Our customers build network switches. They need a shielded metal cage for one QSFP28 plug-in optical module, with a heat sink and a status light shown at the front panel.

Lengths run back from the first near-side board hole; heights are above the board; dimensions are in mm.

1. Volume: 200,000 a year.
2. Module: SFF-8661, 18.35 x 8.5. Port: 18.65 x 8.8 to SFF-8663. The module stops at 35.2, on a face 10 wide reaching 1.4 below the port ceiling. Its side pockets latch 29.9 ahead of that.
3. Forces: hold a 125 N pull and a 60 N push on a seated module. Insertion 40 N at most, removal 30 N, without the connector. Each side releases at 6 N or less.
4. Cooling: module below 70 °C at 3.5 W, in 35 °C air at 1.5 m/s. Air comes mainly from the front, partly from the side.
5. Board: 1.57 thick, front edge 5 ahead of the datum hole. The cage goes on after soldering, with no more heat. Twelve plated holes, 1.05 ±0.05: near row at 0, 9, 18, 27 and 37.6; far row 18.9 across and 4.5 further back; two at 47.1, 2.2 to the near side and 5 to the far side of centre.
6. Already on the board: a connector 18.2 wide, 12.8 long and 5.35 high, starting at 32.3; an LED 0.8 high at 51.3, on centre.
7. Bezel: 0.8 to 2.6 thick, mid-plane 8.7 ahead of the datum hole. Cut-out 20.0 x 10.15 ±0.1, centred 4.95 high; ports 22.75 apart. Light hole 3 in diameter, 12.65 high.
8. Shield contacts to bezel and module: no more than 5 apart.
9. Height over the board 26 at most; mass 20 g at most.
10. Range -40 to 85 °C; plastics UL 94 V-0.
11. Cost aim: USD 3, packed.
12. We have machining, moulding, stamping, sheet-metal and assembly shops, and suppliers for castings, forgings, extrusions, wire forms, plating, anodising and heat treatment.

## Design

**What the port and its neighbours fix**

Lengths below run back from the cage's mouth, which I put 13.2 mm ahead of the first board hole. The bezel's mid-plane is then 4.5 mm back and the module stop 48.4 mm back.

The module has 0.3 mm of play in width and in height. Three load cases follow:
- a pull of 125 N, or 62.5 N on each side latch
- a push of 60 N on the stop
- a module lid that can sit anywhere from 0 to 0.3 mm below the ceiling, yet must still pass 3.5 W

**Choices weighed**

| Question | Chosen | Alternative | Why it loses |
|---|---|---|---|
| Sink contact | Sink floats and is sprung onto the lid | Sink fixed to the roof | A 0.3 mm air gap over 405 mm² is 27 K/W, or 96 K at 3.5 W |
| Sink metal | Aluminium, 8.4 g | Copper | The same 3.1 cm³ weighs 28 g; the limit for everything is 20 g |
| Sink surface | 90 pins | Six straight fins, cut for the clip | Fins have about a fifth more side area, but let side air in only at the two cuts for the clip |
| Light path | Forward between the sink's pins | Beside the cage | Neighbouring cages leave only 2.5 mm between them |
| Shell | Folded body and separate floor | One wrapped blank | The floor would hang from a wall edge that has to carry five board pins |

**A shell that grows its own latches, stop and pins**

The body is nickel silver strip, 0.25 mm thick, in a hard temper with 600 MPa yield. Its cut edges don't rust, so it needs no plating after punching, which serves the cost aim.

The stop settles the thickness. With the module on the floor, the push acts on average 0.98 mm below the roof's middle. Bending is 60 × 0.98 / (10 × 0.25² / 6) = 560 MPa; direct stress adds 24 MPa. Strip of 0.20 mm would reach nearly 900 MPa.

Each latch is a tongue cut from the side wall. It tapers from 3.2 to 2 mm and is bent in by 7°, so its tip stands 0.78 mm into the port. A centred module leaves 0.15 mm a side, hence 0.63 mm of catch. Under pull the module's pocket props the tip sideways, and the tongue works as a strut. With E = 125 GPa and a mean width of 2.6 mm, π²EI/L² gives about 100 N over 6.5 mm, even if the root turns freely. The load is 62.5 N.

**Gripping the holes without heat**

Twelve flat pins each have an eye with two 0.25 mm legs. The belly is 1.2 mm wide and touches by the corners of the 0.25 mm strip, so it closes by 0.13 to 0.23 mm in holes of 1.10 to 1.00 mm. A solid pin of that width would have to cut into the plating instead. Shoulders rest on the board and hold the floor 0.3 mm above it. The 2.05 mm tails pass through the board.

The floor ends 0.9 mm ahead of the connector. Its flanges snap over lances outside the walls, and two dovetails tie it to the walls at the mouth.

**Contact all round the mouth**

Four finger springs wrap the edges of the mouth. Fingers stand at pitches of 2.95 and 2.85 mm; round a corner of the bezel's cut-out the step is 4.85 mm. The outer bows stand 0.76 mm off the wall and the bezel leaves 0.425 mm, so they are squeezed by 0.33 mm. The inner bows stand 0.52 mm in, and still touch across the largest module gap of 0.3 mm.

I choose phosphor bronze. Beryllium copper springs better but costs more, and these deflections are small.

**Letting the sink ride**

The sink's rim rests on the roof when the port is empty, and its pad hangs 0.65 mm into the port. A module on the floor lifts it by 0.35 mm, one against the ceiling by 0.65 mm. The front ramp starts above the ceiling, so the module never meets a square edge.

A clip with two straps presses the sink down with an estimated 11 N. At a friction of 0.3 on lid and floor, that adds about 2 × 0.3 × 11 = 6.6 N to insertion and removal. The window's rear edge stops the sink on insertion; the straps stop it on removal.

The clip needs stainless 301, full hard, with 965 MPa yield. Its estimated stress at full lift is 890 MPa, beyond the shell's strip.

**Bringing the LED to the bezel**

A 2.5 mm pipe rises behind the cage and runs forward in a 3.2 mm lane between the sink's pins. It clears the sink's base by 0.6 mm at full lift. An upright bent from the roof holds its front, and a barb in the rear wall holds its back. A holder snaps round its foot, 0.35 mm over the LED.

Acrylic is clearer but does not reach V-0, so the pipe is polycarbonate.

**Materials and processes at 200,000 a year**

| Piece | Material | Process | What it asks of the shape |
|---|---|---|---|
| Cage, bottom plate | Nickel silver | Progressive die | One thickness, inside radii of 0.25 mm at the main folds, reliefs beside bends |
| Wide and side EMI springs | Phosphor bronze 0.05 mm, nickel plated | Progressive die; hooks folded after fitting | Slits wider than the strip is thick |
| Heat sink | Aluminium 6063-T6, black anodised | Extruded, sawn, pad milled, cross-cut | Straight lanes in both directions |
| Clip | Stainless 301, 0.25 mm | Progressive die | Inside radii of at least 1 mm |
| Light pipe | PC V0 | Moulded, polished tool | Bends in one plane; gate at the collar |
| Pipe holder | PA6 V0 | Moulded | Parting at the underside of the barbs |

Cross-cutting an extrusion avoids machining 90 pins from solid. No finished parts are bought and there are no screws; strip, extrusion and resin come in as stock.

**Order of assembly**

1. Fold the body and lock its rear ears on the side walls.
2. Snap the bottom plate on from below.
3. Slide on the EMI springs, push their hooks through the walls and fold them.
4. Lay the sink in the roof window and press the clip over its four catches.
5. Hook the light pipe into the upright, swing it down until its barb drops in, and snap the holder on from behind.

**Check against the brief**

| Target | Verdict |
|---|---|
| 200,000 a year | Dies, moulds and extrusion suit it; not shown until the times for cutting the sink and for assembly are worked out |
| Port, stop and latch positions | Met: 18.65 x 8.8 mm; stop 29.9 mm behind the latch tips |
| 125 N pull | To be tested; about 100 N buckling load per latch against 62.5 N. Uneven sharing and off-centre bearing on the tips must be worked out first |
| 60 N push | Open; about 590 MPa against 600 MPa, but 610 MPa in strip of 0.245 mm. Ribs pressed into the stop's bend must strengthen it before it is tested |
| 40 N in, 30 N out | To be tested; finger friction is not known |
| 6 N release | Met: under 4.8 N, taking full root width and a rigid root |
| Below 70 °C | To be tested; 5,600 mm² at an assumed 50 W/m²K gives 12.5 K over the air, before contact loss |
| Board, without heat | Met in size; press force to be tested |
| Connector and LED | Met: 0.9 mm clear ahead of the connector, 0.225 mm at each side, 0.8 mm behind it at the holder's barbs; pipe centred over the LED |
| Bezel and port pitch | Met: 0.28 to 0.38 mm squeeze over the cut-out's tolerance; 20.25 mm wide behind the bezel, at a pitch of 22.75 mm; the 2.5 mm pipe ends on the centre of the 3 mm light hole, 12.65 mm up |
| Contacts within 5 mm | Met: at worst, round the corners of the largest cut-out, 4.95 mm between finger centres and 2.3 mm between their edges |
| 26 mm height | Met: 22.85 mm at full lift |
| 20 g | Met: about 16 g, of which the sink is 8.4 g |
| -40 to 85 °C | To be tested, mainly the plastic snaps |
| V-0 | Specified for both resins; the grades' ratings must be confirmed down to 0.75 mm, at the holder's jaws |
| USD 3 | Not costed; unplated shell strip, phosphor bronze and the cut extrusion serve it |

**Other weak spots still open**

- A latch pressed flush would see about 900 MPa if its root were rigid and its width even (3Eδt/2L²). The taper and the give of the thin wall bring my estimate to 465 MPa. The root's stress must be worked out with the wall's give before the die is cut, and the latch then tested for permanent set; if it passes 600 MPa, the 7° bend must be reduced.
- The clip has only about 8% of stress in hand at full lift, on an estimate. A full calculation is due; if it doesn't confirm this, the straps' preload must come down.
- The pipe's 3.5 mm bend is tight, and light near its inner side escapes. Brightness must be measured.
- The two rear holes must be checked against the released board drawing before the die is cut.

design.py (build123d, millimetres) builds the pieces and their assembly, and ends with product, the parts list, where each made piece names the folder of its shop programs. Its other words: bodies: what moves as one, the first standing still; joins: how the copies of a body hold; joints: a tree, each at 0 in the pose drawn; holds_by: the pair that keeps a setting, or hand, or load; flexible: thin and springy; stops: copies that meet at the end of a range; order: each copy with the way it comes from, and how far; show: about six seconds of the product at work; stands: false if it is held, hung or bolted down; mounted: what a wall, door or bench holds; set: formed after fitting; bends: pressed aside as the other moves; part_of: the larger machine; limbs: a latch, tab or flap that bends as part of its piece; yearly: how many are made in a year; spec: the ratings, loads, sizes and flows of such a product; turn: leaves its place by turning.

FILE: design.py
"""Single-port QSFP28 cage with riding heat sink and light pipe.

The mouth is at x = 0 and faces +x. Heights count from the top of the host's board.
"""
from math import atan, cos, degrees, radians, sin, tan

from build123d import *


SHELL_STRIP = "C77000, temper H04, yield 600 MPa or more"
T, R = 0.25, 0.25  # strip, and inside radius of its bends
CORNER, RELIEF = 0.15, 0.4  # of punched openings; beside a bend
PORT_W, PORT_H = 18.65, 8.8  # QSFP cage, SFF-8663
MODULE_W, MODULE_H = 18.35, 8.5  # QSFP module, SFF-8661
STANDOFF, REAR = 0.3, -60.4
FLOOR = STANDOFF + T
TOP = FLOOR + PORT_H + T
PORT_Z = FLOOR + PORT_H / 2
SIDE = PORT_W / 2 + T
WALL_END = REAR + T + R
SIDES = NEAR, FAR = -1, 1

# Eye-of-the-needle pins, for the SFF-8662 footprint: 12 plated holes of 1.05 in a board of 1.57
TAIL, PIN_W, PIN_BELLY, PIN_R, LEG_W = 2.05, 1.2, -0.75, 2, 0.25  # two even legs, bowed about the belly
SHOULDER_W, SHOULDER_FOOT = 2.7, 2.1
PIN_FIRST, PIN_PITCH, PIN_LAST = -13.2, 9, -50.8
STAGGER, REAR_PINS = PIN_PITCH / 2, (-2.2, 5)  # of the far row, and across the rear wall: cages can sit belly to belly
PINS = {NEAR: [PIN_FIRST - i * PIN_PITCH for i in range(4)] + [PIN_LAST]}
PINS[FAR] = [x - STAGGER for x in PINS[NEAR]]

LATCH_ROOT, LATCH_W = -12, 3.2
LATCH_TIP, LATCH_TIP_W, LATCH_Z, LATCH_ANGLE, LATCH_SLIT = -18.5, 2, 4.2, 7, 0.25
STOP_X, STOP_W, STOP_DROP = LATCH_TIP - 29.9, 10, 1.4
WINDOW_FRONT, WINDOW_REAR, WINDOW_W = -16, STOP_X + 0.2, 14.6  # for the sink's pad

# Rear wall, with ears that lock on the side walls
REAR_NECK, EAR_TOP, EAR_X, EAR_GAP = 17.6, 8.8, -58.9, 0.03
LUG_X, LUG_Z, LUG_H, LUG_R = -55.9, 3.1, 3, 0.5

# Bottom plate
FLOOR_END = -44.6  # open from here on for the host's connector
FLANGE_FRONT, FLANGE_STEP, FLANGE_TOP = -8, -10.1, 3.6
FLANGE_REAR, SEAT_L = {NEAR: -43, FAR: -41.4}, 1.6  # behind a flange the wall stands on the floor
BAND_LOW, BAND_TOP, BAND_L, SLOT_Y = 1.2, 2.8, 3, 9.1  # the flange passes each pin as a band
BANDS = {s: [x for x in PINS[s] if x > FLANGE_REAR[s]] for s in SIDES}
KEY_X, KEY_W, KEY_PLAY = {NEAR: -27.3, FAR: -27.3 - STAGGER}, 2, 0.1  # a foot of the wall that locates the plate
DOVE_X, DOVE_NECK, DOVE_W, DOVE_LOW, DOVE_TOP = -2.4, 1.6, 2.8, 1.1, 2.1  # dovetails that close the mouth, under the side springs
DOVE_Y, DOVE_PLAY = 8.9, 0.07
DIMPLE_D, DIMPLES = 1.2, [(x, y) for x in (-16, -40) for y in (-6, 6)]  # standoffs that lead the clip's force into the board

# Upright that carries the light pipe
UPRIGHT_X, UPRIGHT_W, UPRIGHT_TOP = -11.05, 4.4, 12.4

# The pipe's post and barb point at each other, through the upright and the rear wall
POST_D, POST_L, POST_Z, POST_PLAY = 1, 0.8, 10.9, 0.05
PEG_D, PEG_L, PEG_Z, PEG_NOSE = 1.5, 0.5, 7.5, 0.5  # the barb is a round peg, ramped underneath

# EMI springs, drawn free: the bezel's cut-out of 20 x 10.15 (SFF-8663) and the module squeeze them
FOIL, FOIL_R, BOW_R = 0.05, 0.1, 3
WIDE, NARROW = (6, 2.95, (0, 1, 4, 5)), (3, 2.85, (0, 1, 2))  # fingers, pitch, and those with hooks: none at the upright's root
SLIT_W, SLIT_FRONT = 0.25, -1
LAND, BOW_END, BOW_H, LIP_END, LIP_H = -1.7, -7.2, 0.85, -7.7, 0.1
INNER_BOW_H = 0.5
HOOK_W, HOOK_L, HOOK_X, HOOK_END, HOOK_NECK = 1, 1.3, -9.4, -8.4, -8.3
HOOK_HOLE_L, HOOK_HOLE_W = 0.7, 1.2

# Heat sink
SINK_FRONT, SINK_REAR, SINK_W, SINK_H, SINK_BASE = -13.1, -59.9, 18.8, 13.5, 1.5
FIN_W, FIN_PITCH, FIN_R, FINS_A_SIDE = 1.3, 3.25, 0.3, 3
ROW_T, ROW_PITCH, ROW_GROUPS = 1.15, 2.95, (4, 5, 6)
STRAP_SLOT, STRAP_SEAT = 2.8, 0.7
LIFT = 0.35  # by a module that lies on the floor
PAD_H = T + PORT_H - MODULE_H + LIFT
PAD_PLAY, PAD_FRONT_PLAY = 0.2, 0.7  # forward it is the clip's straps that stop the sink
FRONT_RAMP, REAR_RAMP = (2, 0.8), (0.8, 0.3)  # length and height; the front one begins above the port

# Clip
CLIP_STRIP = "301, full hard, yield 965 MPa or more"
CLIP_X, CLIP_T, CLIP_R = -33, 0.25, 1
RAIL_L, RAIL_LOW, RAIL_TOP = 26, 5.85, 9.25
STRAP_W = 1.9
STRAP_TOP, TAB_TOP = 12, 10.7
CREST_Y, STRAP_DIP, PRELOAD = 8, 16, 0.25  # the straps are drawn free, this far into their seats
RAIL_PINCH = 2  # degrees that the rails are bent in further than they sit; with this the pad presses with 11 N
STRAP_X = (ROW_GROUPS[1] - 1) * ROW_PITCH / 2 + (ROW_T + STRAP_SLOT) / 2
TAB_X, TAB_W, TAB_SLIT, TAB_SLIT_Z = 4.2, 3.3, 0.6, 7.85
CATCH_X, CATCH_Z = 10.2, 7

# Lances in the side walls (x, z, width, length, turn), which lock in windows of ears, flanges and rails
LANCE_RISE, LANCE_ROOM, OVERTRAVEL = 20, 0.15, 0.1  # a window passes its lance's tip by the overtravel
EAR_LANCE = (-57.4, LUG_Z, 1.2, 1.2, -90)
FLANGE_LANCES = {s: [(-10.95, 2, 0.7, 1.2, 0), (x, 2, 1.7, 1.2, 0)] for s, x in ((NEAR, -35.7), (FAR, -39.3))}
CATCHES = [(CLIP_X + x, CATCH_Z, 2.4, 1.3, 180) for x in (-CATCH_X, CATCH_X)]
LANCES = [(s, *one) for s in SIDES for one in (EAR_LANCE, *FLANGE_LANCES[s], *CATCHES)]

# Bridges (length, width, height): rests under the clip's rails, and swells in the flange's bands
BRIDGE = (2.4, 1.1, 0.3)  # a band keeps a flat rim beside its swell
RESTS = [(-42.8, 4.9), (-22.4, 4.9)]
SWELL_Z = (BAND_LOW + BAND_TOP) / 2

# Light pipe; its tip enters a bezel hole of 3, 7.7 above the middle of the port
PIPE_D, PIPE_R, PIPE_Z, PIPE_TIP_Z = 2.5, 3.5, 13.75, PORT_Z + 7.7
PIPE_X, PIPE_DIP, PIPE_DIP_R, PIPE_TIP = -64.5, (-13.5, -8.5), 15, -4
PIPE_FOOT, TIP_LEAD, KEEL_L, KEEL_W, STRUT_D = 1.15, 0.4, 1, 1.4, 2
COLLAR_D, COLLAR_H = 3.8, 1  # it stands on the holder's jaws

# Pipe holder
HOLDER_END, HOLDER_W, HOLDER_LOW, HOLDER_DECK, HOLDER_TOP = -69, 13, 0.15, 1.65, 4.05
CHEEK_T, CHEEK_SLOPE, DRAFT = 1.1, (1.2, 1.9), 1
ARM_L, ARM_SLIT = 4.5, 1
JAW_ROOT, JAW_SLIT_END, JAW_TIP = -67, -66.6, -62.4  # two jaws snap round the pipe's foot
JAW_T, JAW_GAP, JAW_BACK, JAW_LEAD, JAW_SLOPE = 1, 2, 1.3, (0.9, 0.4), 1.9
BARB, BARB_L, BARB_H, BARB_PLAY = 0.55, 0.9, 1.5, 0.15


def folded(path, t):
    """Section of a strip along its middle line; an inner corner is (u, v, inside radius)."""
    with BuildSketch() as section:
        with BuildLine():
            FilletPolyline([p[:2] for p in path], radius=[p[2] + t / 2 for p in path[1:-1]])
        trace(line_width=t)
    return section.sketch


def opening(u0, v0, u1, v1, r=CORNER):
    """A rounded rectangle between two corners."""
    with BuildSketch() as hole:
        with Locations(((u0 + u1) / 2, (v0 + v1) / 2)):
            RectangleRounded(abs(u1 - u0), abs(v1 - v0), r)
    return hole.sketch


def centred(count, pitch):
    return [(i - (count - 1) / 2) * pitch for i in range(count)]


def on_side(s, y, x, z, turn=0):
    """A place on the near or the far side, with its z pointing out of the cage."""
    return Location((x, -y, z), (90, 0, turn)) if s == NEAR else Location((x, y, z), (-90, 0, 180 - turn))


def lance(w, l):
    """A tab cut on three sides, about the middle of the sheet, that rises along +y."""
    a = radians(LANCE_RISE)
    with BuildPart() as tab:
        with BuildSketch(Plane.YZ):
            add(folded([(-l / 2 - T, 0), (-l / 2, 0, R), (l * cos(a) - l / 2, l * sin(a))], T))
        extrude(amount=w / 2, both=True)
    return tab.part


def lance_window(x, z, w, l, turn, gap=OVERTRAVEL):
    """The window whose edge catches on a lance's tip."""
    tip = l * cos(radians(LANCE_RISE)) + T / 2 * sin(radians(LANCE_RISE)) - l / 2
    return Pos(x, z) * Rot(Z=turn) * opening(-w / 2 - LANCE_ROOM, -l / 2 - LANCE_ROOM, w / 2 + LANCE_ROOM, tip + gap)


def bridge(l, w, h):
    """A strap cut along both sides and raised, about the middle of the sheet."""
    half = [(l / 2 - h, h, 0.1), (l / 2, 0, 0.1), (l / 2 + T, 0)]
    with BuildPart() as strap:
        with BuildSketch(Plane.XZ):
            add(folded([(-p[0], *p[1:]) for p in half[::-1]] + half, T))
        extrude(amount=w / 2, both=True)
    return strap.part


def hook_holes(count, pitch, hooks, middle=0):
    """The holes in one wall for the hooks of an EMI spring."""
    return [Pos(HOOK_X, middle + centred(count, pitch)[i]) * opening(-HOOK_HOLE_L, -HOOK_HOLE_W / 2, 0, HOOK_HOLE_W / 2) for i in hooks]


def dovetail():
    """In x and z; it rises from the floor in the plane of the wall."""
    half = [(DOVE_NECK / 2, STANDOFF), (DOVE_NECK / 2, DOVE_LOW), (DOVE_W / 2, DOVE_LOW + (DOVE_W - DOVE_NECK) / 2), (DOVE_W / 2, DOVE_TOP)]
    with BuildSketch() as outline:
        Polygon(half + [(-x, z) for x, z in half[::-1]], align=None)
        fillet(outline.vertices().filter_by_position(Axis.Y, DOVE_LOW, DOVE_TOP), CORNER)
    return Pos(DOVE_X, 0) * outline.sketch


# Cage

WALL_Y, ROOF_Z, EAR_Y = SIDE - T / 2, TOP - T / 2, SIDE + EAR_GAP + T / 2  # middles of the strip
LATCH_BEND = LATCH_ROOT - CORNER
LATCH_IN = (LATCH_BEND - LATCH_TIP) * tan(radians(LATCH_ANGLE))
LATCH_OPEN = round(degrees(atan((LATCH_IN - (PORT_W - MODULE_W) / 2) / (LATCH_BEND - LATCH_TIP))), 1)
LATCH_PATH = [(LATCH_ROOT, -WALL_Y), (LATCH_BEND, -WALL_Y, 2 * R), (LATCH_TIP, LATCH_IN - WALL_Y)]
STOP_PATH = [(STOP_X - 2 * T - R, ROOF_Z), (STOP_X - T / 2, ROOF_Z, R), (STOP_X - T / 2, TOP - T - STOP_DROP)]
UPRIGHT_PATH = [(UPRIGHT_X + 2 * T + R, ROOF_Z), (UPRIGHT_X + T / 2, ROOF_Z, R), (UPRIGHT_X + T / 2, UPRIGHT_TOP)]


def lens(w, r, end):
    """Two arcs about a pin's belly, with round ends."""
    with BuildSketch() as outline:
        for s, mode in ((-1, Mode.ADD), (1, Mode.INTERSECT)):
            with Locations((s * (r - w / 2), PIN_BELLY)):
                Circle(r, mode=mode)
        fillet(outline.vertices().filter_by_position(Axis.X, -0.01, 0.01), end)
    return outline.sketch


def press_pin():
    """The eye runs from the shoulder into the nose, so that only the legs touch the hole."""
    half = [(SHOULDER_FOOT / 2, 0), (SHOULDER_W / 2, STANDOFF), (SHOULDER_W / 2, FLOOR + R)]
    with BuildSketch() as pin:
        Polygon(half + [(-x, z) for x, z in half[::-1]], align=None)
        add(lens(PIN_W, PIN_R, LEG_W))
        add(lens(PIN_W - 2 * LEG_W, PIN_R - LEG_W, LEG_W / 2), mode=Mode.SUBTRACT)
    return pin.sketch


def tongue(length):
    """A latch in x and z; the taper spreads its strain."""
    with BuildSketch() as outline:
        with Locations((LATCH_ROOT, LATCH_Z)):
            Polygon((0, -LATCH_W / 2), (0, LATCH_W / 2), (-length, LATCH_TIP_W / 2), (-length, -LATCH_TIP_W / 2), align=None)
    return outline.sketch


def side_wall(s):
    """In x and z. It stands on the floor at both ends, and clears the flange's bend between."""
    front, rear, end = FLANGE_FRONT + RELIEF, FLANGE_REAR[s] - RELIEF, FLANGE_REAR[s] - SEAT_L
    slit = LATCH_W / 2 + LATCH_SLIT
    with BuildSketch() as wall:
        Polygon((0, TOP), (WALL_END, TOP), (WALL_END, STANDOFF), (end, STANDOFF), (end, FLOOR), (rear, FLOOR),
                (rear, FLOOR + R), (front, FLOOR + R), (front, FLOOR), (0, FLOOR), align=None)
        add(opening(KEY_X[s] - KEY_W / 2, STANDOFF, KEY_X[s] + KEY_W / 2, BAND_LOW))
        with Locations([(x, 0) for x in PINS[s]]):
            add(press_pin())
        add(opening(LATCH_TIP - RELIEF, LATCH_Z - slit, LATCH_ROOT, LATCH_Z + slit), mode=Mode.SUBTRACT)
        add(hook_holes(*NARROW, PORT_Z), mode=Mode.SUBTRACT)
        offset(dovetail(), DOVE_PLAY, mode=Mode.SUBTRACT)
    return wall.sketch


def roof_openings():
    """The sink's window, the room that the stop and the upright are bent from, and the hooks' holes."""
    with BuildSketch() as holes:
        add(opening(WINDOW_REAR, -WINDOW_W / 2, WINDOW_FRONT, WINDOW_W / 2))
        add(opening(STOP_PATH[0][0], -STOP_W / 2 - RELIEF, WINDOW_FRONT, STOP_W / 2 + RELIEF))
        add(opening(WINDOW_REAR, -UPRIGHT_W / 2 - RELIEF, UPRIGHT_PATH[0][0], UPRIGHT_W / 2 + RELIEF))
        add(hook_holes(*WIDE))
    return holes.sketch


def upright_openings():
    """In y and z: the cradle of the light pipe, and the hole for its post."""
    with BuildSketch() as holes:
        with Locations((0, (PIPE_Z + PIPE_TIP_Z) / 2)):
            Circle(PIPE_D / 2 + POST_PLAY)
        with Locations((0, POST_Z)):
            Circle(POST_D / 2 + POST_PLAY)
    return holes.sketch


def ear():
    """In x and z."""
    low, high = LUG_Z - LUG_H / 2, LUG_Z + LUG_H / 2
    with BuildSketch() as outline:
        Polygon((REAR, STANDOFF), (EAR_X, STANDOFF), (EAR_X, low), (LUG_X, low), (LUG_X, high), (EAR_X, high),
                (EAR_X, EAR_TOP), (REAR, EAR_TOP), align=None)
        fillet(outline.vertices().group_by(Axis.X)[-1], LUG_R)
        fillet(outline.vertices().group_by(Axis.X)[1], T)
        add(lance_window(*EAR_LANCE), mode=Mode.SUBTRACT)
    return outline.sketch


def rear_openings():
    """In y and z: for the barbs of the pipe holder, and that of the pipe."""
    inner, outer = HOLDER_W / 2 - CHEEK_T - BARB, HOLDER_W / 2 + BARB_PLAY
    with BuildSketch() as holes:
        add([opening(s * inner, PIPE_FOOT - BARB_PLAY, s * outer, PIPE_FOOT + BARB_H + BARB_PLAY) for s in (-1, 1)])
        with Locations((0, PEG_Z)):
            Circle(PEG_D / 2 + POST_PLAY)
    return holes.sketch


def make_cage():
    with BuildPart() as rear_wall:
        with BuildSketch():
            add(folded([(LUG_X, -EAR_Y), (REAR + T / 2, -EAR_Y, R), (REAR + T / 2, EAR_Y, R), (LUG_X, EAR_Y)], T))
        extrude(amount=TOP)
        extrude(Plane.XZ * ear(), amount=PORT_W, both=True, mode=Mode.INTERSECT)
        for y in REAR_PINS:
            extrude(Plane.YZ.offset(REAR) * Pos(y, 0) * press_pin(), amount=T)
        extrude(Plane.YZ.offset(REAR) * rear_openings(), amount=T, mode=Mode.SUBTRACT)
        with BuildSketch(Plane.XZ):  # the bend that it hangs by
            add(folded([(WALL_END + T, ROOF_Z), (REAR + T / 2, ROOF_Z, R), (REAR + T / 2, EAR_TOP)], T))
        extrude(amount=REAR_NECK / 2, both=True)

    with BuildPart() as latches:
        extrude(Plane.XY * folded(LATCH_PATH, T), amount=TOP)
        extrude(Plane.XZ * tongue(LATCH_ROOT - LATCH_TIP), amount=PORT_W, mode=Mode.INTERSECT)
        mirror(about=Plane.XZ)

    with BuildPart() as outlines:
        for s in SIDES:
            extrude(Plane.XZ * side_wall(s), amount=PORT_W, dir=(0, s, 0))

    with BuildPart() as cage:
        with BuildSketch(Plane.YZ):  # roof and side walls
            add(folded([(-WALL_Y, -TAIL), (-WALL_Y, ROOF_Z, R), (WALL_Y, ROOF_Z, R), (WALL_Y, -TAIL)], T))
        extrude(amount=WALL_END)
        add(outlines, mode=Mode.INTERSECT)
        extrude(Plane.XY.offset(TOP) * roof_openings(), amount=-T, mode=Mode.SUBTRACT)
        extrude(Plane.XZ * folded(STOP_PATH, T), amount=STOP_W / 2, both=True)
        extrude(Plane.XZ * folded(UPRIGHT_PATH, T), amount=UPRIGHT_W / 2, both=True)
        extrude(Plane.YZ.offset(UPRIGHT_X) * upright_openings(), amount=T, mode=Mode.SUBTRACT)
        add([rear_wall, latches])
        for s, x, z, w, l, turn in LANCES:
            with Locations(on_side(s, WALL_Y, x, z, turn)):
                Box(w, l, T, mode=Mode.SUBTRACT)
                add(lance(w, l))
        with Locations([on_side(s, WALL_Y, x, z) for s in SIDES for x, z in RESTS]):
            Box(*BRIDGE[:2], T, mode=Mode.SUBTRACT)
            add(bridge(*BRIDGE))
    return cage.part


# Bottom plate

FLANGE_Y = SIDE + T / 2
# Slots through the flange's bend for the pins' shoulders and the wall's foot (x, length, top)
FLANGE_SLOTS = {s: [(x, BAND_L, BAND_LOW) for x in BANDS[s]] + [(KEY_X[s], KEY_W + 2 * KEY_PLAY, FLOOR + R + KEY_PLAY)] for s in SIDES}


def flange(s):
    """In x and z."""
    with BuildSketch() as outline:
        Polygon((FLANGE_REAR[s], STANDOFF), (FLANGE_FRONT, STANDOFF), (FLANGE_FRONT, BAND_LOW), (FLANGE_STEP, BAND_LOW),
                (FLANGE_STEP, FLANGE_TOP), (FLANGE_REAR[s], FLANGE_TOP), align=None)
        add([opening(x - BAND_L / 2, BAND_TOP, x + BAND_L / 2, TOP) for x in BANDS[s]], mode=Mode.SUBTRACT)
        fillet(outline.vertices().group_by(Axis.Y)[-1], T)
        add([opening(x - l / 2, 0, x + l / 2, top) for x, l, top in FLANGE_SLOTS[s]], mode=Mode.SUBTRACT)
        add([lance_window(*one) for one in FLANGE_LANCES[s]], mode=Mode.SUBTRACT)
    return outline.sketch


def floor():
    """In x and y; both ends reach under the walls."""
    with BuildSketch() as outline:
        Rectangle(-FLOOR_END, 2 * SIDE, align=(Align.MAX, Align.CENTER))
        for s in SIDES:
            for rear, front, y in ((REAR, FLANGE_REAR[s] - SEAT_L, SLOT_Y), (FLANGE_REAR[s] - RELIEF, FLANGE_FRONT + RELIEF, SLOT_Y),
                                   (DOVE_X - DOVE_NECK / 2 - RELIEF, DOVE_X + DOVE_NECK / 2 + RELIEF, DOVE_Y)):
                add(opening(rear, s * y, front, s * PORT_W), mode=Mode.SUBTRACT)
        add(hook_holes(*WIDE), mode=Mode.SUBTRACT)
    return outline.sketch


def upturned(outline, s, y, root):
    """A flange or dovetail at y, with the bend that joins it to the floor at root."""
    with BuildPart() as edge:
        with BuildSketch(Plane.YZ):
            add(folded([(s * y, TOP), (s * y, FLOOR - T / 2, R), (s * root, FLOOR - T / 2)], T))
        extrude(amount=FLOOR_END)
        extrude(Plane.XZ * outline, amount=PORT_W, both=True, mode=Mode.INTERSECT)
    return edge.part


def make_bottom_plate():
    with BuildPart() as plate:
        for s in SIDES:
            add([upturned(flange(s), s, FLANGE_Y, SLOT_Y), upturned(dovetail(), s, WALL_Y, DOVE_Y)])
        with Locations([on_side(s, FLANGE_Y, x, SWELL_Z) for s in SIDES for x in BANDS[s]]):
            Box(*BRIDGE[:2], T, mode=Mode.SUBTRACT)
            add(bridge(*BRIDGE))
        extrude(Plane.XY.offset(STANDOFF) * floor(), amount=T)
        for z, mode in ((0, Mode.ADD), (T, Mode.SUBTRACT)):  # dimples
            with Locations([(x, y, z + STANDOFF / 2) for x, y in DIMPLES]):
                Cone(DIMPLE_D / 2, DIMPLE_D / 2 + STANDOFF, STANDOFF, mode=mode)
    return plate.part


# EMI springs; z = 0 is the middle of the wall that they sit on, +z is outside

def spring_path(hooked=True):
    """From the outer lip, round the wall's edge, to the hook."""
    skin, nose = (T + FOIL) / 2, FOIL_R + FOIL / 2
    hook = HOOK_X - nose
    outside = [(LIP_END, skin + LIP_H), (BOW_END, skin, 0.5), ((BOW_END + LAND) / 2, skin + BOW_H, BOW_R), (LAND, skin, 1), (nose, skin, FOIL_R)]
    inside = [(nose, -skin, FOIL_R), (LAND, -skin, 1), ((HOOK_END + LAND) / 2, -skin - INNER_BOW_H, BOW_R), (HOOK_END, -skin, 1)]
    end = [(hook, -skin, FOIL_R), (hook, skin, FOIL_R), (HOOK_END, skin)] if hooked else [(hook - HOOK_L, -skin)]
    return outside + inside + end

def emi_spring(count, pitch, hooks, hooked=True):
    """As stamped the hooks lie straight, so that the spring slides on; they are then pushed out through the wall and folded flat."""
    with BuildPart() as spring:
        with BuildSketch(Plane.XZ):
            add(folded(spring_path(hooked), FOIL))
        extrude(amount=(count * pitch - SLIT_W) / 2, both=True)
        with BuildSketch():
            with Locations((HOOK_NECK, 0)):  # the inner fingers end here, but for their hooks
                Rectangle(pitch, count * pitch, align=(Align.MAX, Align.CENTER))
            with Locations([(HOOK_NECK, centred(count, pitch)[i]) for i in hooks]):
                Rectangle(pitch, HOOK_W, align=(Align.MAX, Align.CENTER), mode=Mode.SUBTRACT)
            with Locations([((SLIT_FRONT + HOOK_X) / 2, y) for y in centred(count - 1, pitch)]):  # slits between the fingers
                SlotOverall(SLIT_FRONT - HOOK_X, SLIT_W)
        extrude(amount=2, both=True, mode=Mode.SUBTRACT)
    return spring.part


def make_wide_emi_spring():
    return emi_spring(*WIDE)


def make_side_emi_spring():
    return emi_spring(*NARROW)


# Heat sink; z = 0 is its rim, which lies on the cage's roof

PAD_W, PAD_FRONT, PAD_REAR = WINDOW_W - 2 * PAD_PLAY, WINDOW_FRONT - PAD_FRONT_PLAY, WINDOW_REAR + PAD_PLAY
FIN_TOP = SINK_H - PAD_H
END_GROUP = STRAP_X + (ROW_T + STRAP_SLOT) / 2
ROWS = sorted([CLIP_X + END_GROUP + i * ROW_PITCH for i in range(ROW_GROUPS[0])]
              + [CLIP_X + x for x in centred(ROW_GROUPS[1], ROW_PITCH)]
              + [CLIP_X - END_GROUP - i * ROW_PITCH for i in range(ROW_GROUPS[2])], reverse=True)


def sink_section(pad=PAD_H):
    """The extrusion, in y and z; the lane in the middle takes the light pipe."""
    with BuildSketch() as section:
        Rectangle(SINK_W, SINK_BASE, align=(Align.CENTER, Align.MIN))
        Rectangle(PAD_W, pad, align=(Align.CENTER, Align.MAX))
        with Locations([(s * ((SINK_W - FIN_W) / 2 - i * FIN_PITCH), 0) for s in (-1, 1) for i in range(FINS_A_SIDE)]):
            Rectangle(FIN_W, FIN_TOP, align=(Align.CENTER, Align.MIN))
        fillet(section.vertices().filter_by_position(Axis.Y, SINK_BASE, FIN_TOP), FIN_R)
    return section.sketch


def make_heat_sink():
    with BuildPart() as sink:
        extrude(Plane.YZ.offset(SINK_REAR) * sink_section(), amount=SINK_FRONT - SINK_REAR)
        with BuildSketch(Plane.XZ):  # base, pad with its ramps, and the rows that the cross cuts leave
            Polygon((SINK_REAR, SINK_BASE), (SINK_REAR, 0), (PAD_REAR, 0), (PAD_REAR, REAR_RAMP[1] - PAD_H), (PAD_REAR + REAR_RAMP[0], -PAD_H),
                    (PAD_FRONT - FRONT_RAMP[0], -PAD_H), (PAD_FRONT, FRONT_RAMP[1] - PAD_H), (PAD_FRONT, 0),
                    (SINK_FRONT, 0), (SINK_FRONT, SINK_BASE), align=None)
            with Locations([(x, SINK_BASE) for x in ROWS]):
                Rectangle(ROW_T, SINK_H, align=(Align.CENTER, Align.MIN))
            with Locations((CLIP_X - STRAP_X, STRAP_SEAT), (CLIP_X + STRAP_X, STRAP_SEAT)):
                Rectangle(STRAP_SLOT, SINK_H, align=(Align.CENTER, Align.MIN), mode=Mode.SUBTRACT)
        extrude(amount=SINK_W, both=True, mode=Mode.INTERSECT)
    return sink.part


# Clip

RAIL_Y, STRAP_Z = SIDE + CLIP_T / 2, TOP + STRAP_SEAT - PRELOAD + CLIP_T / 2
KNEE_Z = STRAP_TOP - CLIP_T / 2
STRAP_FLAT = CREST_Y - (KNEE_Z - STRAP_Z) / tan(radians(STRAP_DIP))
CLIP_HALF = [(STRAP_FLAT, STRAP_Z, 2 * CLIP_R), (CREST_Y, KNEE_Z, CLIP_R), (RAIL_Y, KNEE_Z, CLIP_R), (RAIL_Y, RAIL_LOW)]
CLIP_PATH = [(-p[0], *p[1:]) for p in CLIP_HALF[::-1]] + CLIP_HALF


def rail():
    """In x and z, with the tabs that it is pressed on by and the windows for the catches."""
    with BuildSketch() as outline:
        add(opening(CLIP_X - RAIL_L / 2, RAIL_LOW, CLIP_X + RAIL_L / 2, RAIL_TOP, CLIP_T))
        for s in (-1, 1):
            inner = CLIP_X + s * (TAB_X - TAB_W / 2)
            add(opening(inner, RAIL_LOW, inner + s * TAB_W, TAB_TOP))
            add(opening(inner, TAB_SLIT_Z, inner - s * TAB_SLIT, TAB_TOP, CLIP_T), mode=Mode.SUBTRACT)
        add([lance_window(*one, gap=0.01) for one in CATCHES], mode=Mode.SUBTRACT)  # the straps draw them up to the catches
    return outline.sketch


def make_clip():
    with BuildPart() as clip:
        with BuildSketch(Plane.YZ.offset(CLIP_X - STRAP_X), Plane.YZ.offset(CLIP_X + STRAP_X)):
            add(folded(CLIP_PATH, CLIP_T))
        extrude(amount=STRAP_W / 2, both=True)
        split(bisect_by=Plane.XY.offset(RAIL_TOP))
        with BuildSketch(Plane.XZ.offset(SIDE), Plane.XZ.offset(-SIDE - CLIP_T)):
            add(rail())
        extrude(amount=CLIP_T)
    return clip.part


# Light pipe and its holder

def make_light_pipe():
    keel = Plane((UPRIGHT_X + T, 0, POST_Z), x_dir=(0, -1, 0), z_dir=(-1, 0, 0))
    strut = Plane((REAR, 0, PEG_Z), x_dir=(0, 1, 0), z_dir=(1, 0, 0))
    with BuildPart() as pipe:
        with BuildLine(Plane.XZ):
            FilletPolyline((PIPE_X, PIPE_FOOT), (PIPE_X, PIPE_Z), (PIPE_DIP[0], PIPE_Z), (PIPE_DIP[1], PIPE_TIP_Z), (PIPE_TIP, PIPE_TIP_Z),
                           radius=[PIPE_R, PIPE_DIP_R, PIPE_DIP_R])
        with BuildSketch(Plane.XY.offset(PIPE_FOOT)):
            with Locations((PIPE_X, 0)):
                Circle(PIPE_D / 2)
        sweep()
        chamfer(pipe.faces().sort_by(Axis.X)[-1].edges(), TIP_LEAD)  # finds the bezel's hole
        with Locations((PIPE_X, 0, HOLDER_TOP + COLLAR_H / 2)):
            Cylinder(COLLAR_D / 2, COLLAR_H)
        with BuildSketch(keel):  # ahead of the upright
            SlotCenterPoint((0, KEEL_W / 2), (0, 0), KEEL_W)
        extrude(amount=-KEEL_L)
        with BuildSketch(keel):  # post
            Circle(POST_D / 2)
        extrude(amount=POST_L, taper=3)
        with BuildSketch(strut):  # barb
            Circle(PEG_D / 2)
        extrude(amount=PEG_L)
        with BuildSketch(Plane.XZ):  # it clears the sink, and its ramp rides over the rear wall
            with Locations((REAR, PEG_Z)):
                Polygon((0, -STRUT_D / 2), (PEG_L, -STRUT_D / 2), (PEG_L, PEG_D / 2 - PEG_NOSE), align=None)
        extrude(amount=PEG_D, both=True, mode=Mode.SUBTRACT)
        with BuildSketch(strut):  # from the leg to the rear wall
            Circle(STRUT_D / 2)
        extrude(amount=PIPE_X - REAR)
    return pipe.part


def make_pipe_holder():
    length, outer, inner, catch = REAR - HOLDER_END, HOLDER_W / 2, HOLDER_W / 2 - CHEEK_T, REAR + T + BARB_PLAY
    gap, jaw, back, parting = JAW_GAP / 2, JAW_GAP / 2 + JAW_T, JAW_ROOT - JAW_BACK, Plane.XY.offset(PIPE_FOOT)
    with BuildPart() as holder:
        with Locations((HOLDER_END, 0, HOLDER_LOW)):  # half of the deck
            Box(length, outer, HOLDER_DECK - HOLDER_LOW, align=Align.MIN)
        with BuildSketch(Plane.XY.offset(HOLDER_DECK)):  # cheek
            with Locations((HOLDER_END, inner)):
                Rectangle(length, CHEEK_T, align=Align.MIN)
        extrude(amount=HOLDER_TOP - HOLDER_DECK, taper=DRAFT)
        with BuildSketch(Plane.XZ):
            Polygon((HOLDER_END, HOLDER_TOP - CHEEK_SLOPE[1]), (HOLDER_END + CHEEK_SLOPE[0], HOLDER_TOP), (HOLDER_END, HOLDER_TOP), align=None)
        extrude(amount=-outer, mode=Mode.SUBTRACT)
        with BuildSketch(parting):  # barb that snaps behind the rear wall
            Polygon((REAR - T, inner), (catch + BARB_L, inner), (catch + BARB_L, outer), (catch + BARB_PLAY, outer + BARB),
                    (catch, outer + BARB), (catch, outer), (REAR - T, outer), align=None)
        extrude(amount=BARB_H)
        extrude(opening(REAR - ARM_L, inner - ARM_SLIT, 0, inner, RELIEF), amount=HOLDER_TOP, mode=Mode.SUBTRACT)  # lets the cheek spring
        with BuildSketch(Plane.XY.offset(HOLDER_DECK)):  # jaw
            add(opening(back, -jaw, JAW_TIP, jaw, RELIEF))
        extrude(amount=HOLDER_TOP - HOLDER_DECK)
        with BuildSketch(Plane.XZ):  # its back slopes down to the deck
            Polygon((back, HOLDER_TOP - JAW_SLOPE), (back + JAW_SLOPE, HOLDER_TOP), (back, HOLDER_TOP), align=None)
        extrude(amount=-jaw, mode=Mode.SUBTRACT)
        with BuildSketch():  # the jaw springs between two slits, and holds the pipe's foot over the host's LED
            add([opening(JAW_ROOT, -gap, 0, gap, RELIEF), opening(JAW_SLIT_END, jaw, 0, jaw + ARM_SLIT, RELIEF)])
            Polygon((JAW_TIP - JAW_LEAD[0], gap), (REAR, gap), (REAR, jaw), (JAW_TIP, jaw), (JAW_TIP, gap + JAW_LEAD[1]), align=None)
            with Locations((PIPE_X, 0)):
                Circle(PIPE_D / 2)
        extrude(amount=HOLDER_TOP, mode=Mode.SUBTRACT)
        split(bisect_by=Plane.XZ, keep=Keep.BOTTOM)
        mirror(about=Plane.XZ)
    return holder.part


if __name__ == "__main__":
    board = Pos(0, 0, TAIL)
    wide, side = make_wide_emi_spring(), make_side_emi_spring()
    assembly = Compound(children=[
        board * make_cage(),  # Cage-1
        board * make_bottom_plate(),  # Bottom plate-1
        board * Pos(0, 0, ROOF_Z) * wide,  # Wide EMI spring-1
        board * Location((0, 0, FLOOR - T / 2), (180, 0, 0)) * wide,  # Wide EMI spring-2
        board * Location((0, -WALL_Y, PORT_Z), (90, 0, 0)) * side,  # Side EMI spring-1
        board * Location((0, WALL_Y, PORT_Z), (-90, 0, 0)) * side,  # Side EMI spring-2
        board * Pos(0, 0, TOP) * make_heat_sink(),  # Heat sink-1
        board * make_clip(),  # Clip-1
        board * make_light_pipe(),  # Light pipe-1
        board * make_pipe_holder(),  # Pipe holder-1
    ])

SPREAD, SHUT = ({"near latch": angle, "far latch": angle} for angle in (LATCH_OPEN, 0))
product = {
    "name": "QSFP28 cage with heat sink and light pipe",
    "yearly": 200000,
    "pieces": {
        "Cage": {"folder": "cage", "material": "nickel silver", "finish": "nickel silver"},
        "Bottom plate": {"folder": "bottom_plate", "material": "nickel silver", "finish": "nickel silver"},
        "Wide EMI spring": {"folder": "wide_emi_spring", "material": "phosphor bronze", "finish": "nickel", "flexible": True, "set": True},
        "Side EMI spring": {"folder": "side_emi_spring", "material": "phosphor bronze", "finish": "nickel", "flexible": True, "set": True},
        "Heat sink": {"folder": "heat_sink", "material": "aluminium 6063-T6", "finish": "black anodise"},
        "Clip": {"folder": "clip", "material": "stainless spring steel 301", "finish": "stainless steel", "flexible": True},
        "Light pipe": {"folder": "light_pipe", "material": "PC V0", "finish": "clear"},
        "Pipe holder": {"folder": "pipe_holder", "material": "PA6 V0", "finish": "#d9dee3 plastic"},
    },
    "bodies": {"cage": ["Cage-1"], "sink": ["Heat sink-1"]},
    "joins": [["Bottom plate-1", "Cage-1", "snap"], ["Clip-1", "Cage-1", "snap"],
              ["Light pipe-1", "Cage-1", "snap"], ["Pipe holder-1", "Cage-1", "snap"], ["Pipe holder-1", "Light pipe-1", "snap"],
              ["Wide EMI spring-1", "Cage-1", "stake"], ["Wide EMI spring-2", "Bottom plate-1", "stake"],
              ["Side EMI spring-1", "Cage-1", "stake"], ["Side EMI spring-2", "Cage-1", "stake"]],
    # The module's lid lifts the sink against the clip; the travel ends when the module meets the roof.
    "joints": [{"name": "lift", "type": "slide", "on": "cage", "moves": "sink", "at": [CLIP_X, 0, TAIL + TOP], "axis": [0, 0, 1],
                "range": [0, PAD_H - T], "holds_by": "load"}],
    "stops": [{"joint": "lift", "at": 0, "between": ["Heat sink-1", "Cage-1"]}],
    "bends": [["Clip-1", "Heat sink-1"]],
    # A module that lies against a wall presses that latch flush.
    "limbs": [{"name": name, "of": "Cage-1", "at": [LATCH_BEND, s * WALL_Y, TAIL + LATCH_Z], "axis": [0, 0, -s], "range": [0, LATCH_ANGLE],
               "box": [[LATCH_TIP - 0.1, s * WALL_Y - 1.2, LATCH_Z - LATCH_W / 2 - 0.1], [LATCH_BEND, s * WALL_Y + 1.2, LATCH_Z + LATCH_W / 2 + 0.1]]}
              for name, s in (("near latch", -1), ("far latch", 1))],
    "order": [{"put": ["Cage-1"]},
              # The walls spring in to let the lances and the dovetails by.
              {"put": ["Bottom plate-1"], "from": [0, 0, -1], "travel": 8},
              {"put": ["Wide EMI spring-1", "Wide EMI spring-2"], "from": [1, 0, 0], "travel": 12},
              {"put": ["Side EMI spring-1", "Side EMI spring-2"], "from": [1, 0, 0], "travel": 12},
              {"put": ["Heat sink-1"], "from": [0, 0, 1], "travel": 6},
              {"put": ["Clip-1"], "from": [0, 0, 1], "travel": 18},
              # The pipe is hooked into the upright and swung down; its barb springs the leg back, and drops into the rear wall.
              {"put": ["Light pipe-1"], "turn": {"at": [UPRIGHT_X, 0, TAIL + POST_Z], "axis": [0, 1, 0], "angle": 6},
               "path": [[POST_L, 0, 0], [0, 0, 24]]},
              {"put": ["Pipe holder-1"], "from": [-1, 0, 0], "travel": 10}],
    "show": [{"move": SPREAD, "seconds": 1}, {"move": {"lift": LIFT}, "seconds": 1}, {"move": SHUT, "seconds": 0.5},
             {"move": SPREAD, "seconds": 1.5}, {"move": {"lift": 0}, "seconds": 1}, {"move": SHUT, "seconds": 1}],
    "stands": False, "mounted": ["Cage-1"], "part_of": "network switch",
    "spec": {"size": [69, 21, 24], "grams": 16, "mates": [["Cage-1", "QSFP cage"]], "air": {"in": [1, 0, 0], "watts": 3.5, "rise": 15},
             # A push of 60 N on the module's stop, and a pull of 125 N on the latches, whose tips the module's pockets prop
             "loads": [{"on": "Cage-1", "newtons": 60, "way": [-1, 0, 0], "at": [STOP_X, 0, TAIL + TOP - T - STOP_DROP / 2]}]
             + [{"on": "Cage-1", "newtons": 125 / 2, "way": [1, 0, 0],
                 "at": [LATCH_TIP, s * (WALL_Y - LATCH_IN), TAIL + LATCH_Z]} for s in (-1, 1)]},
}
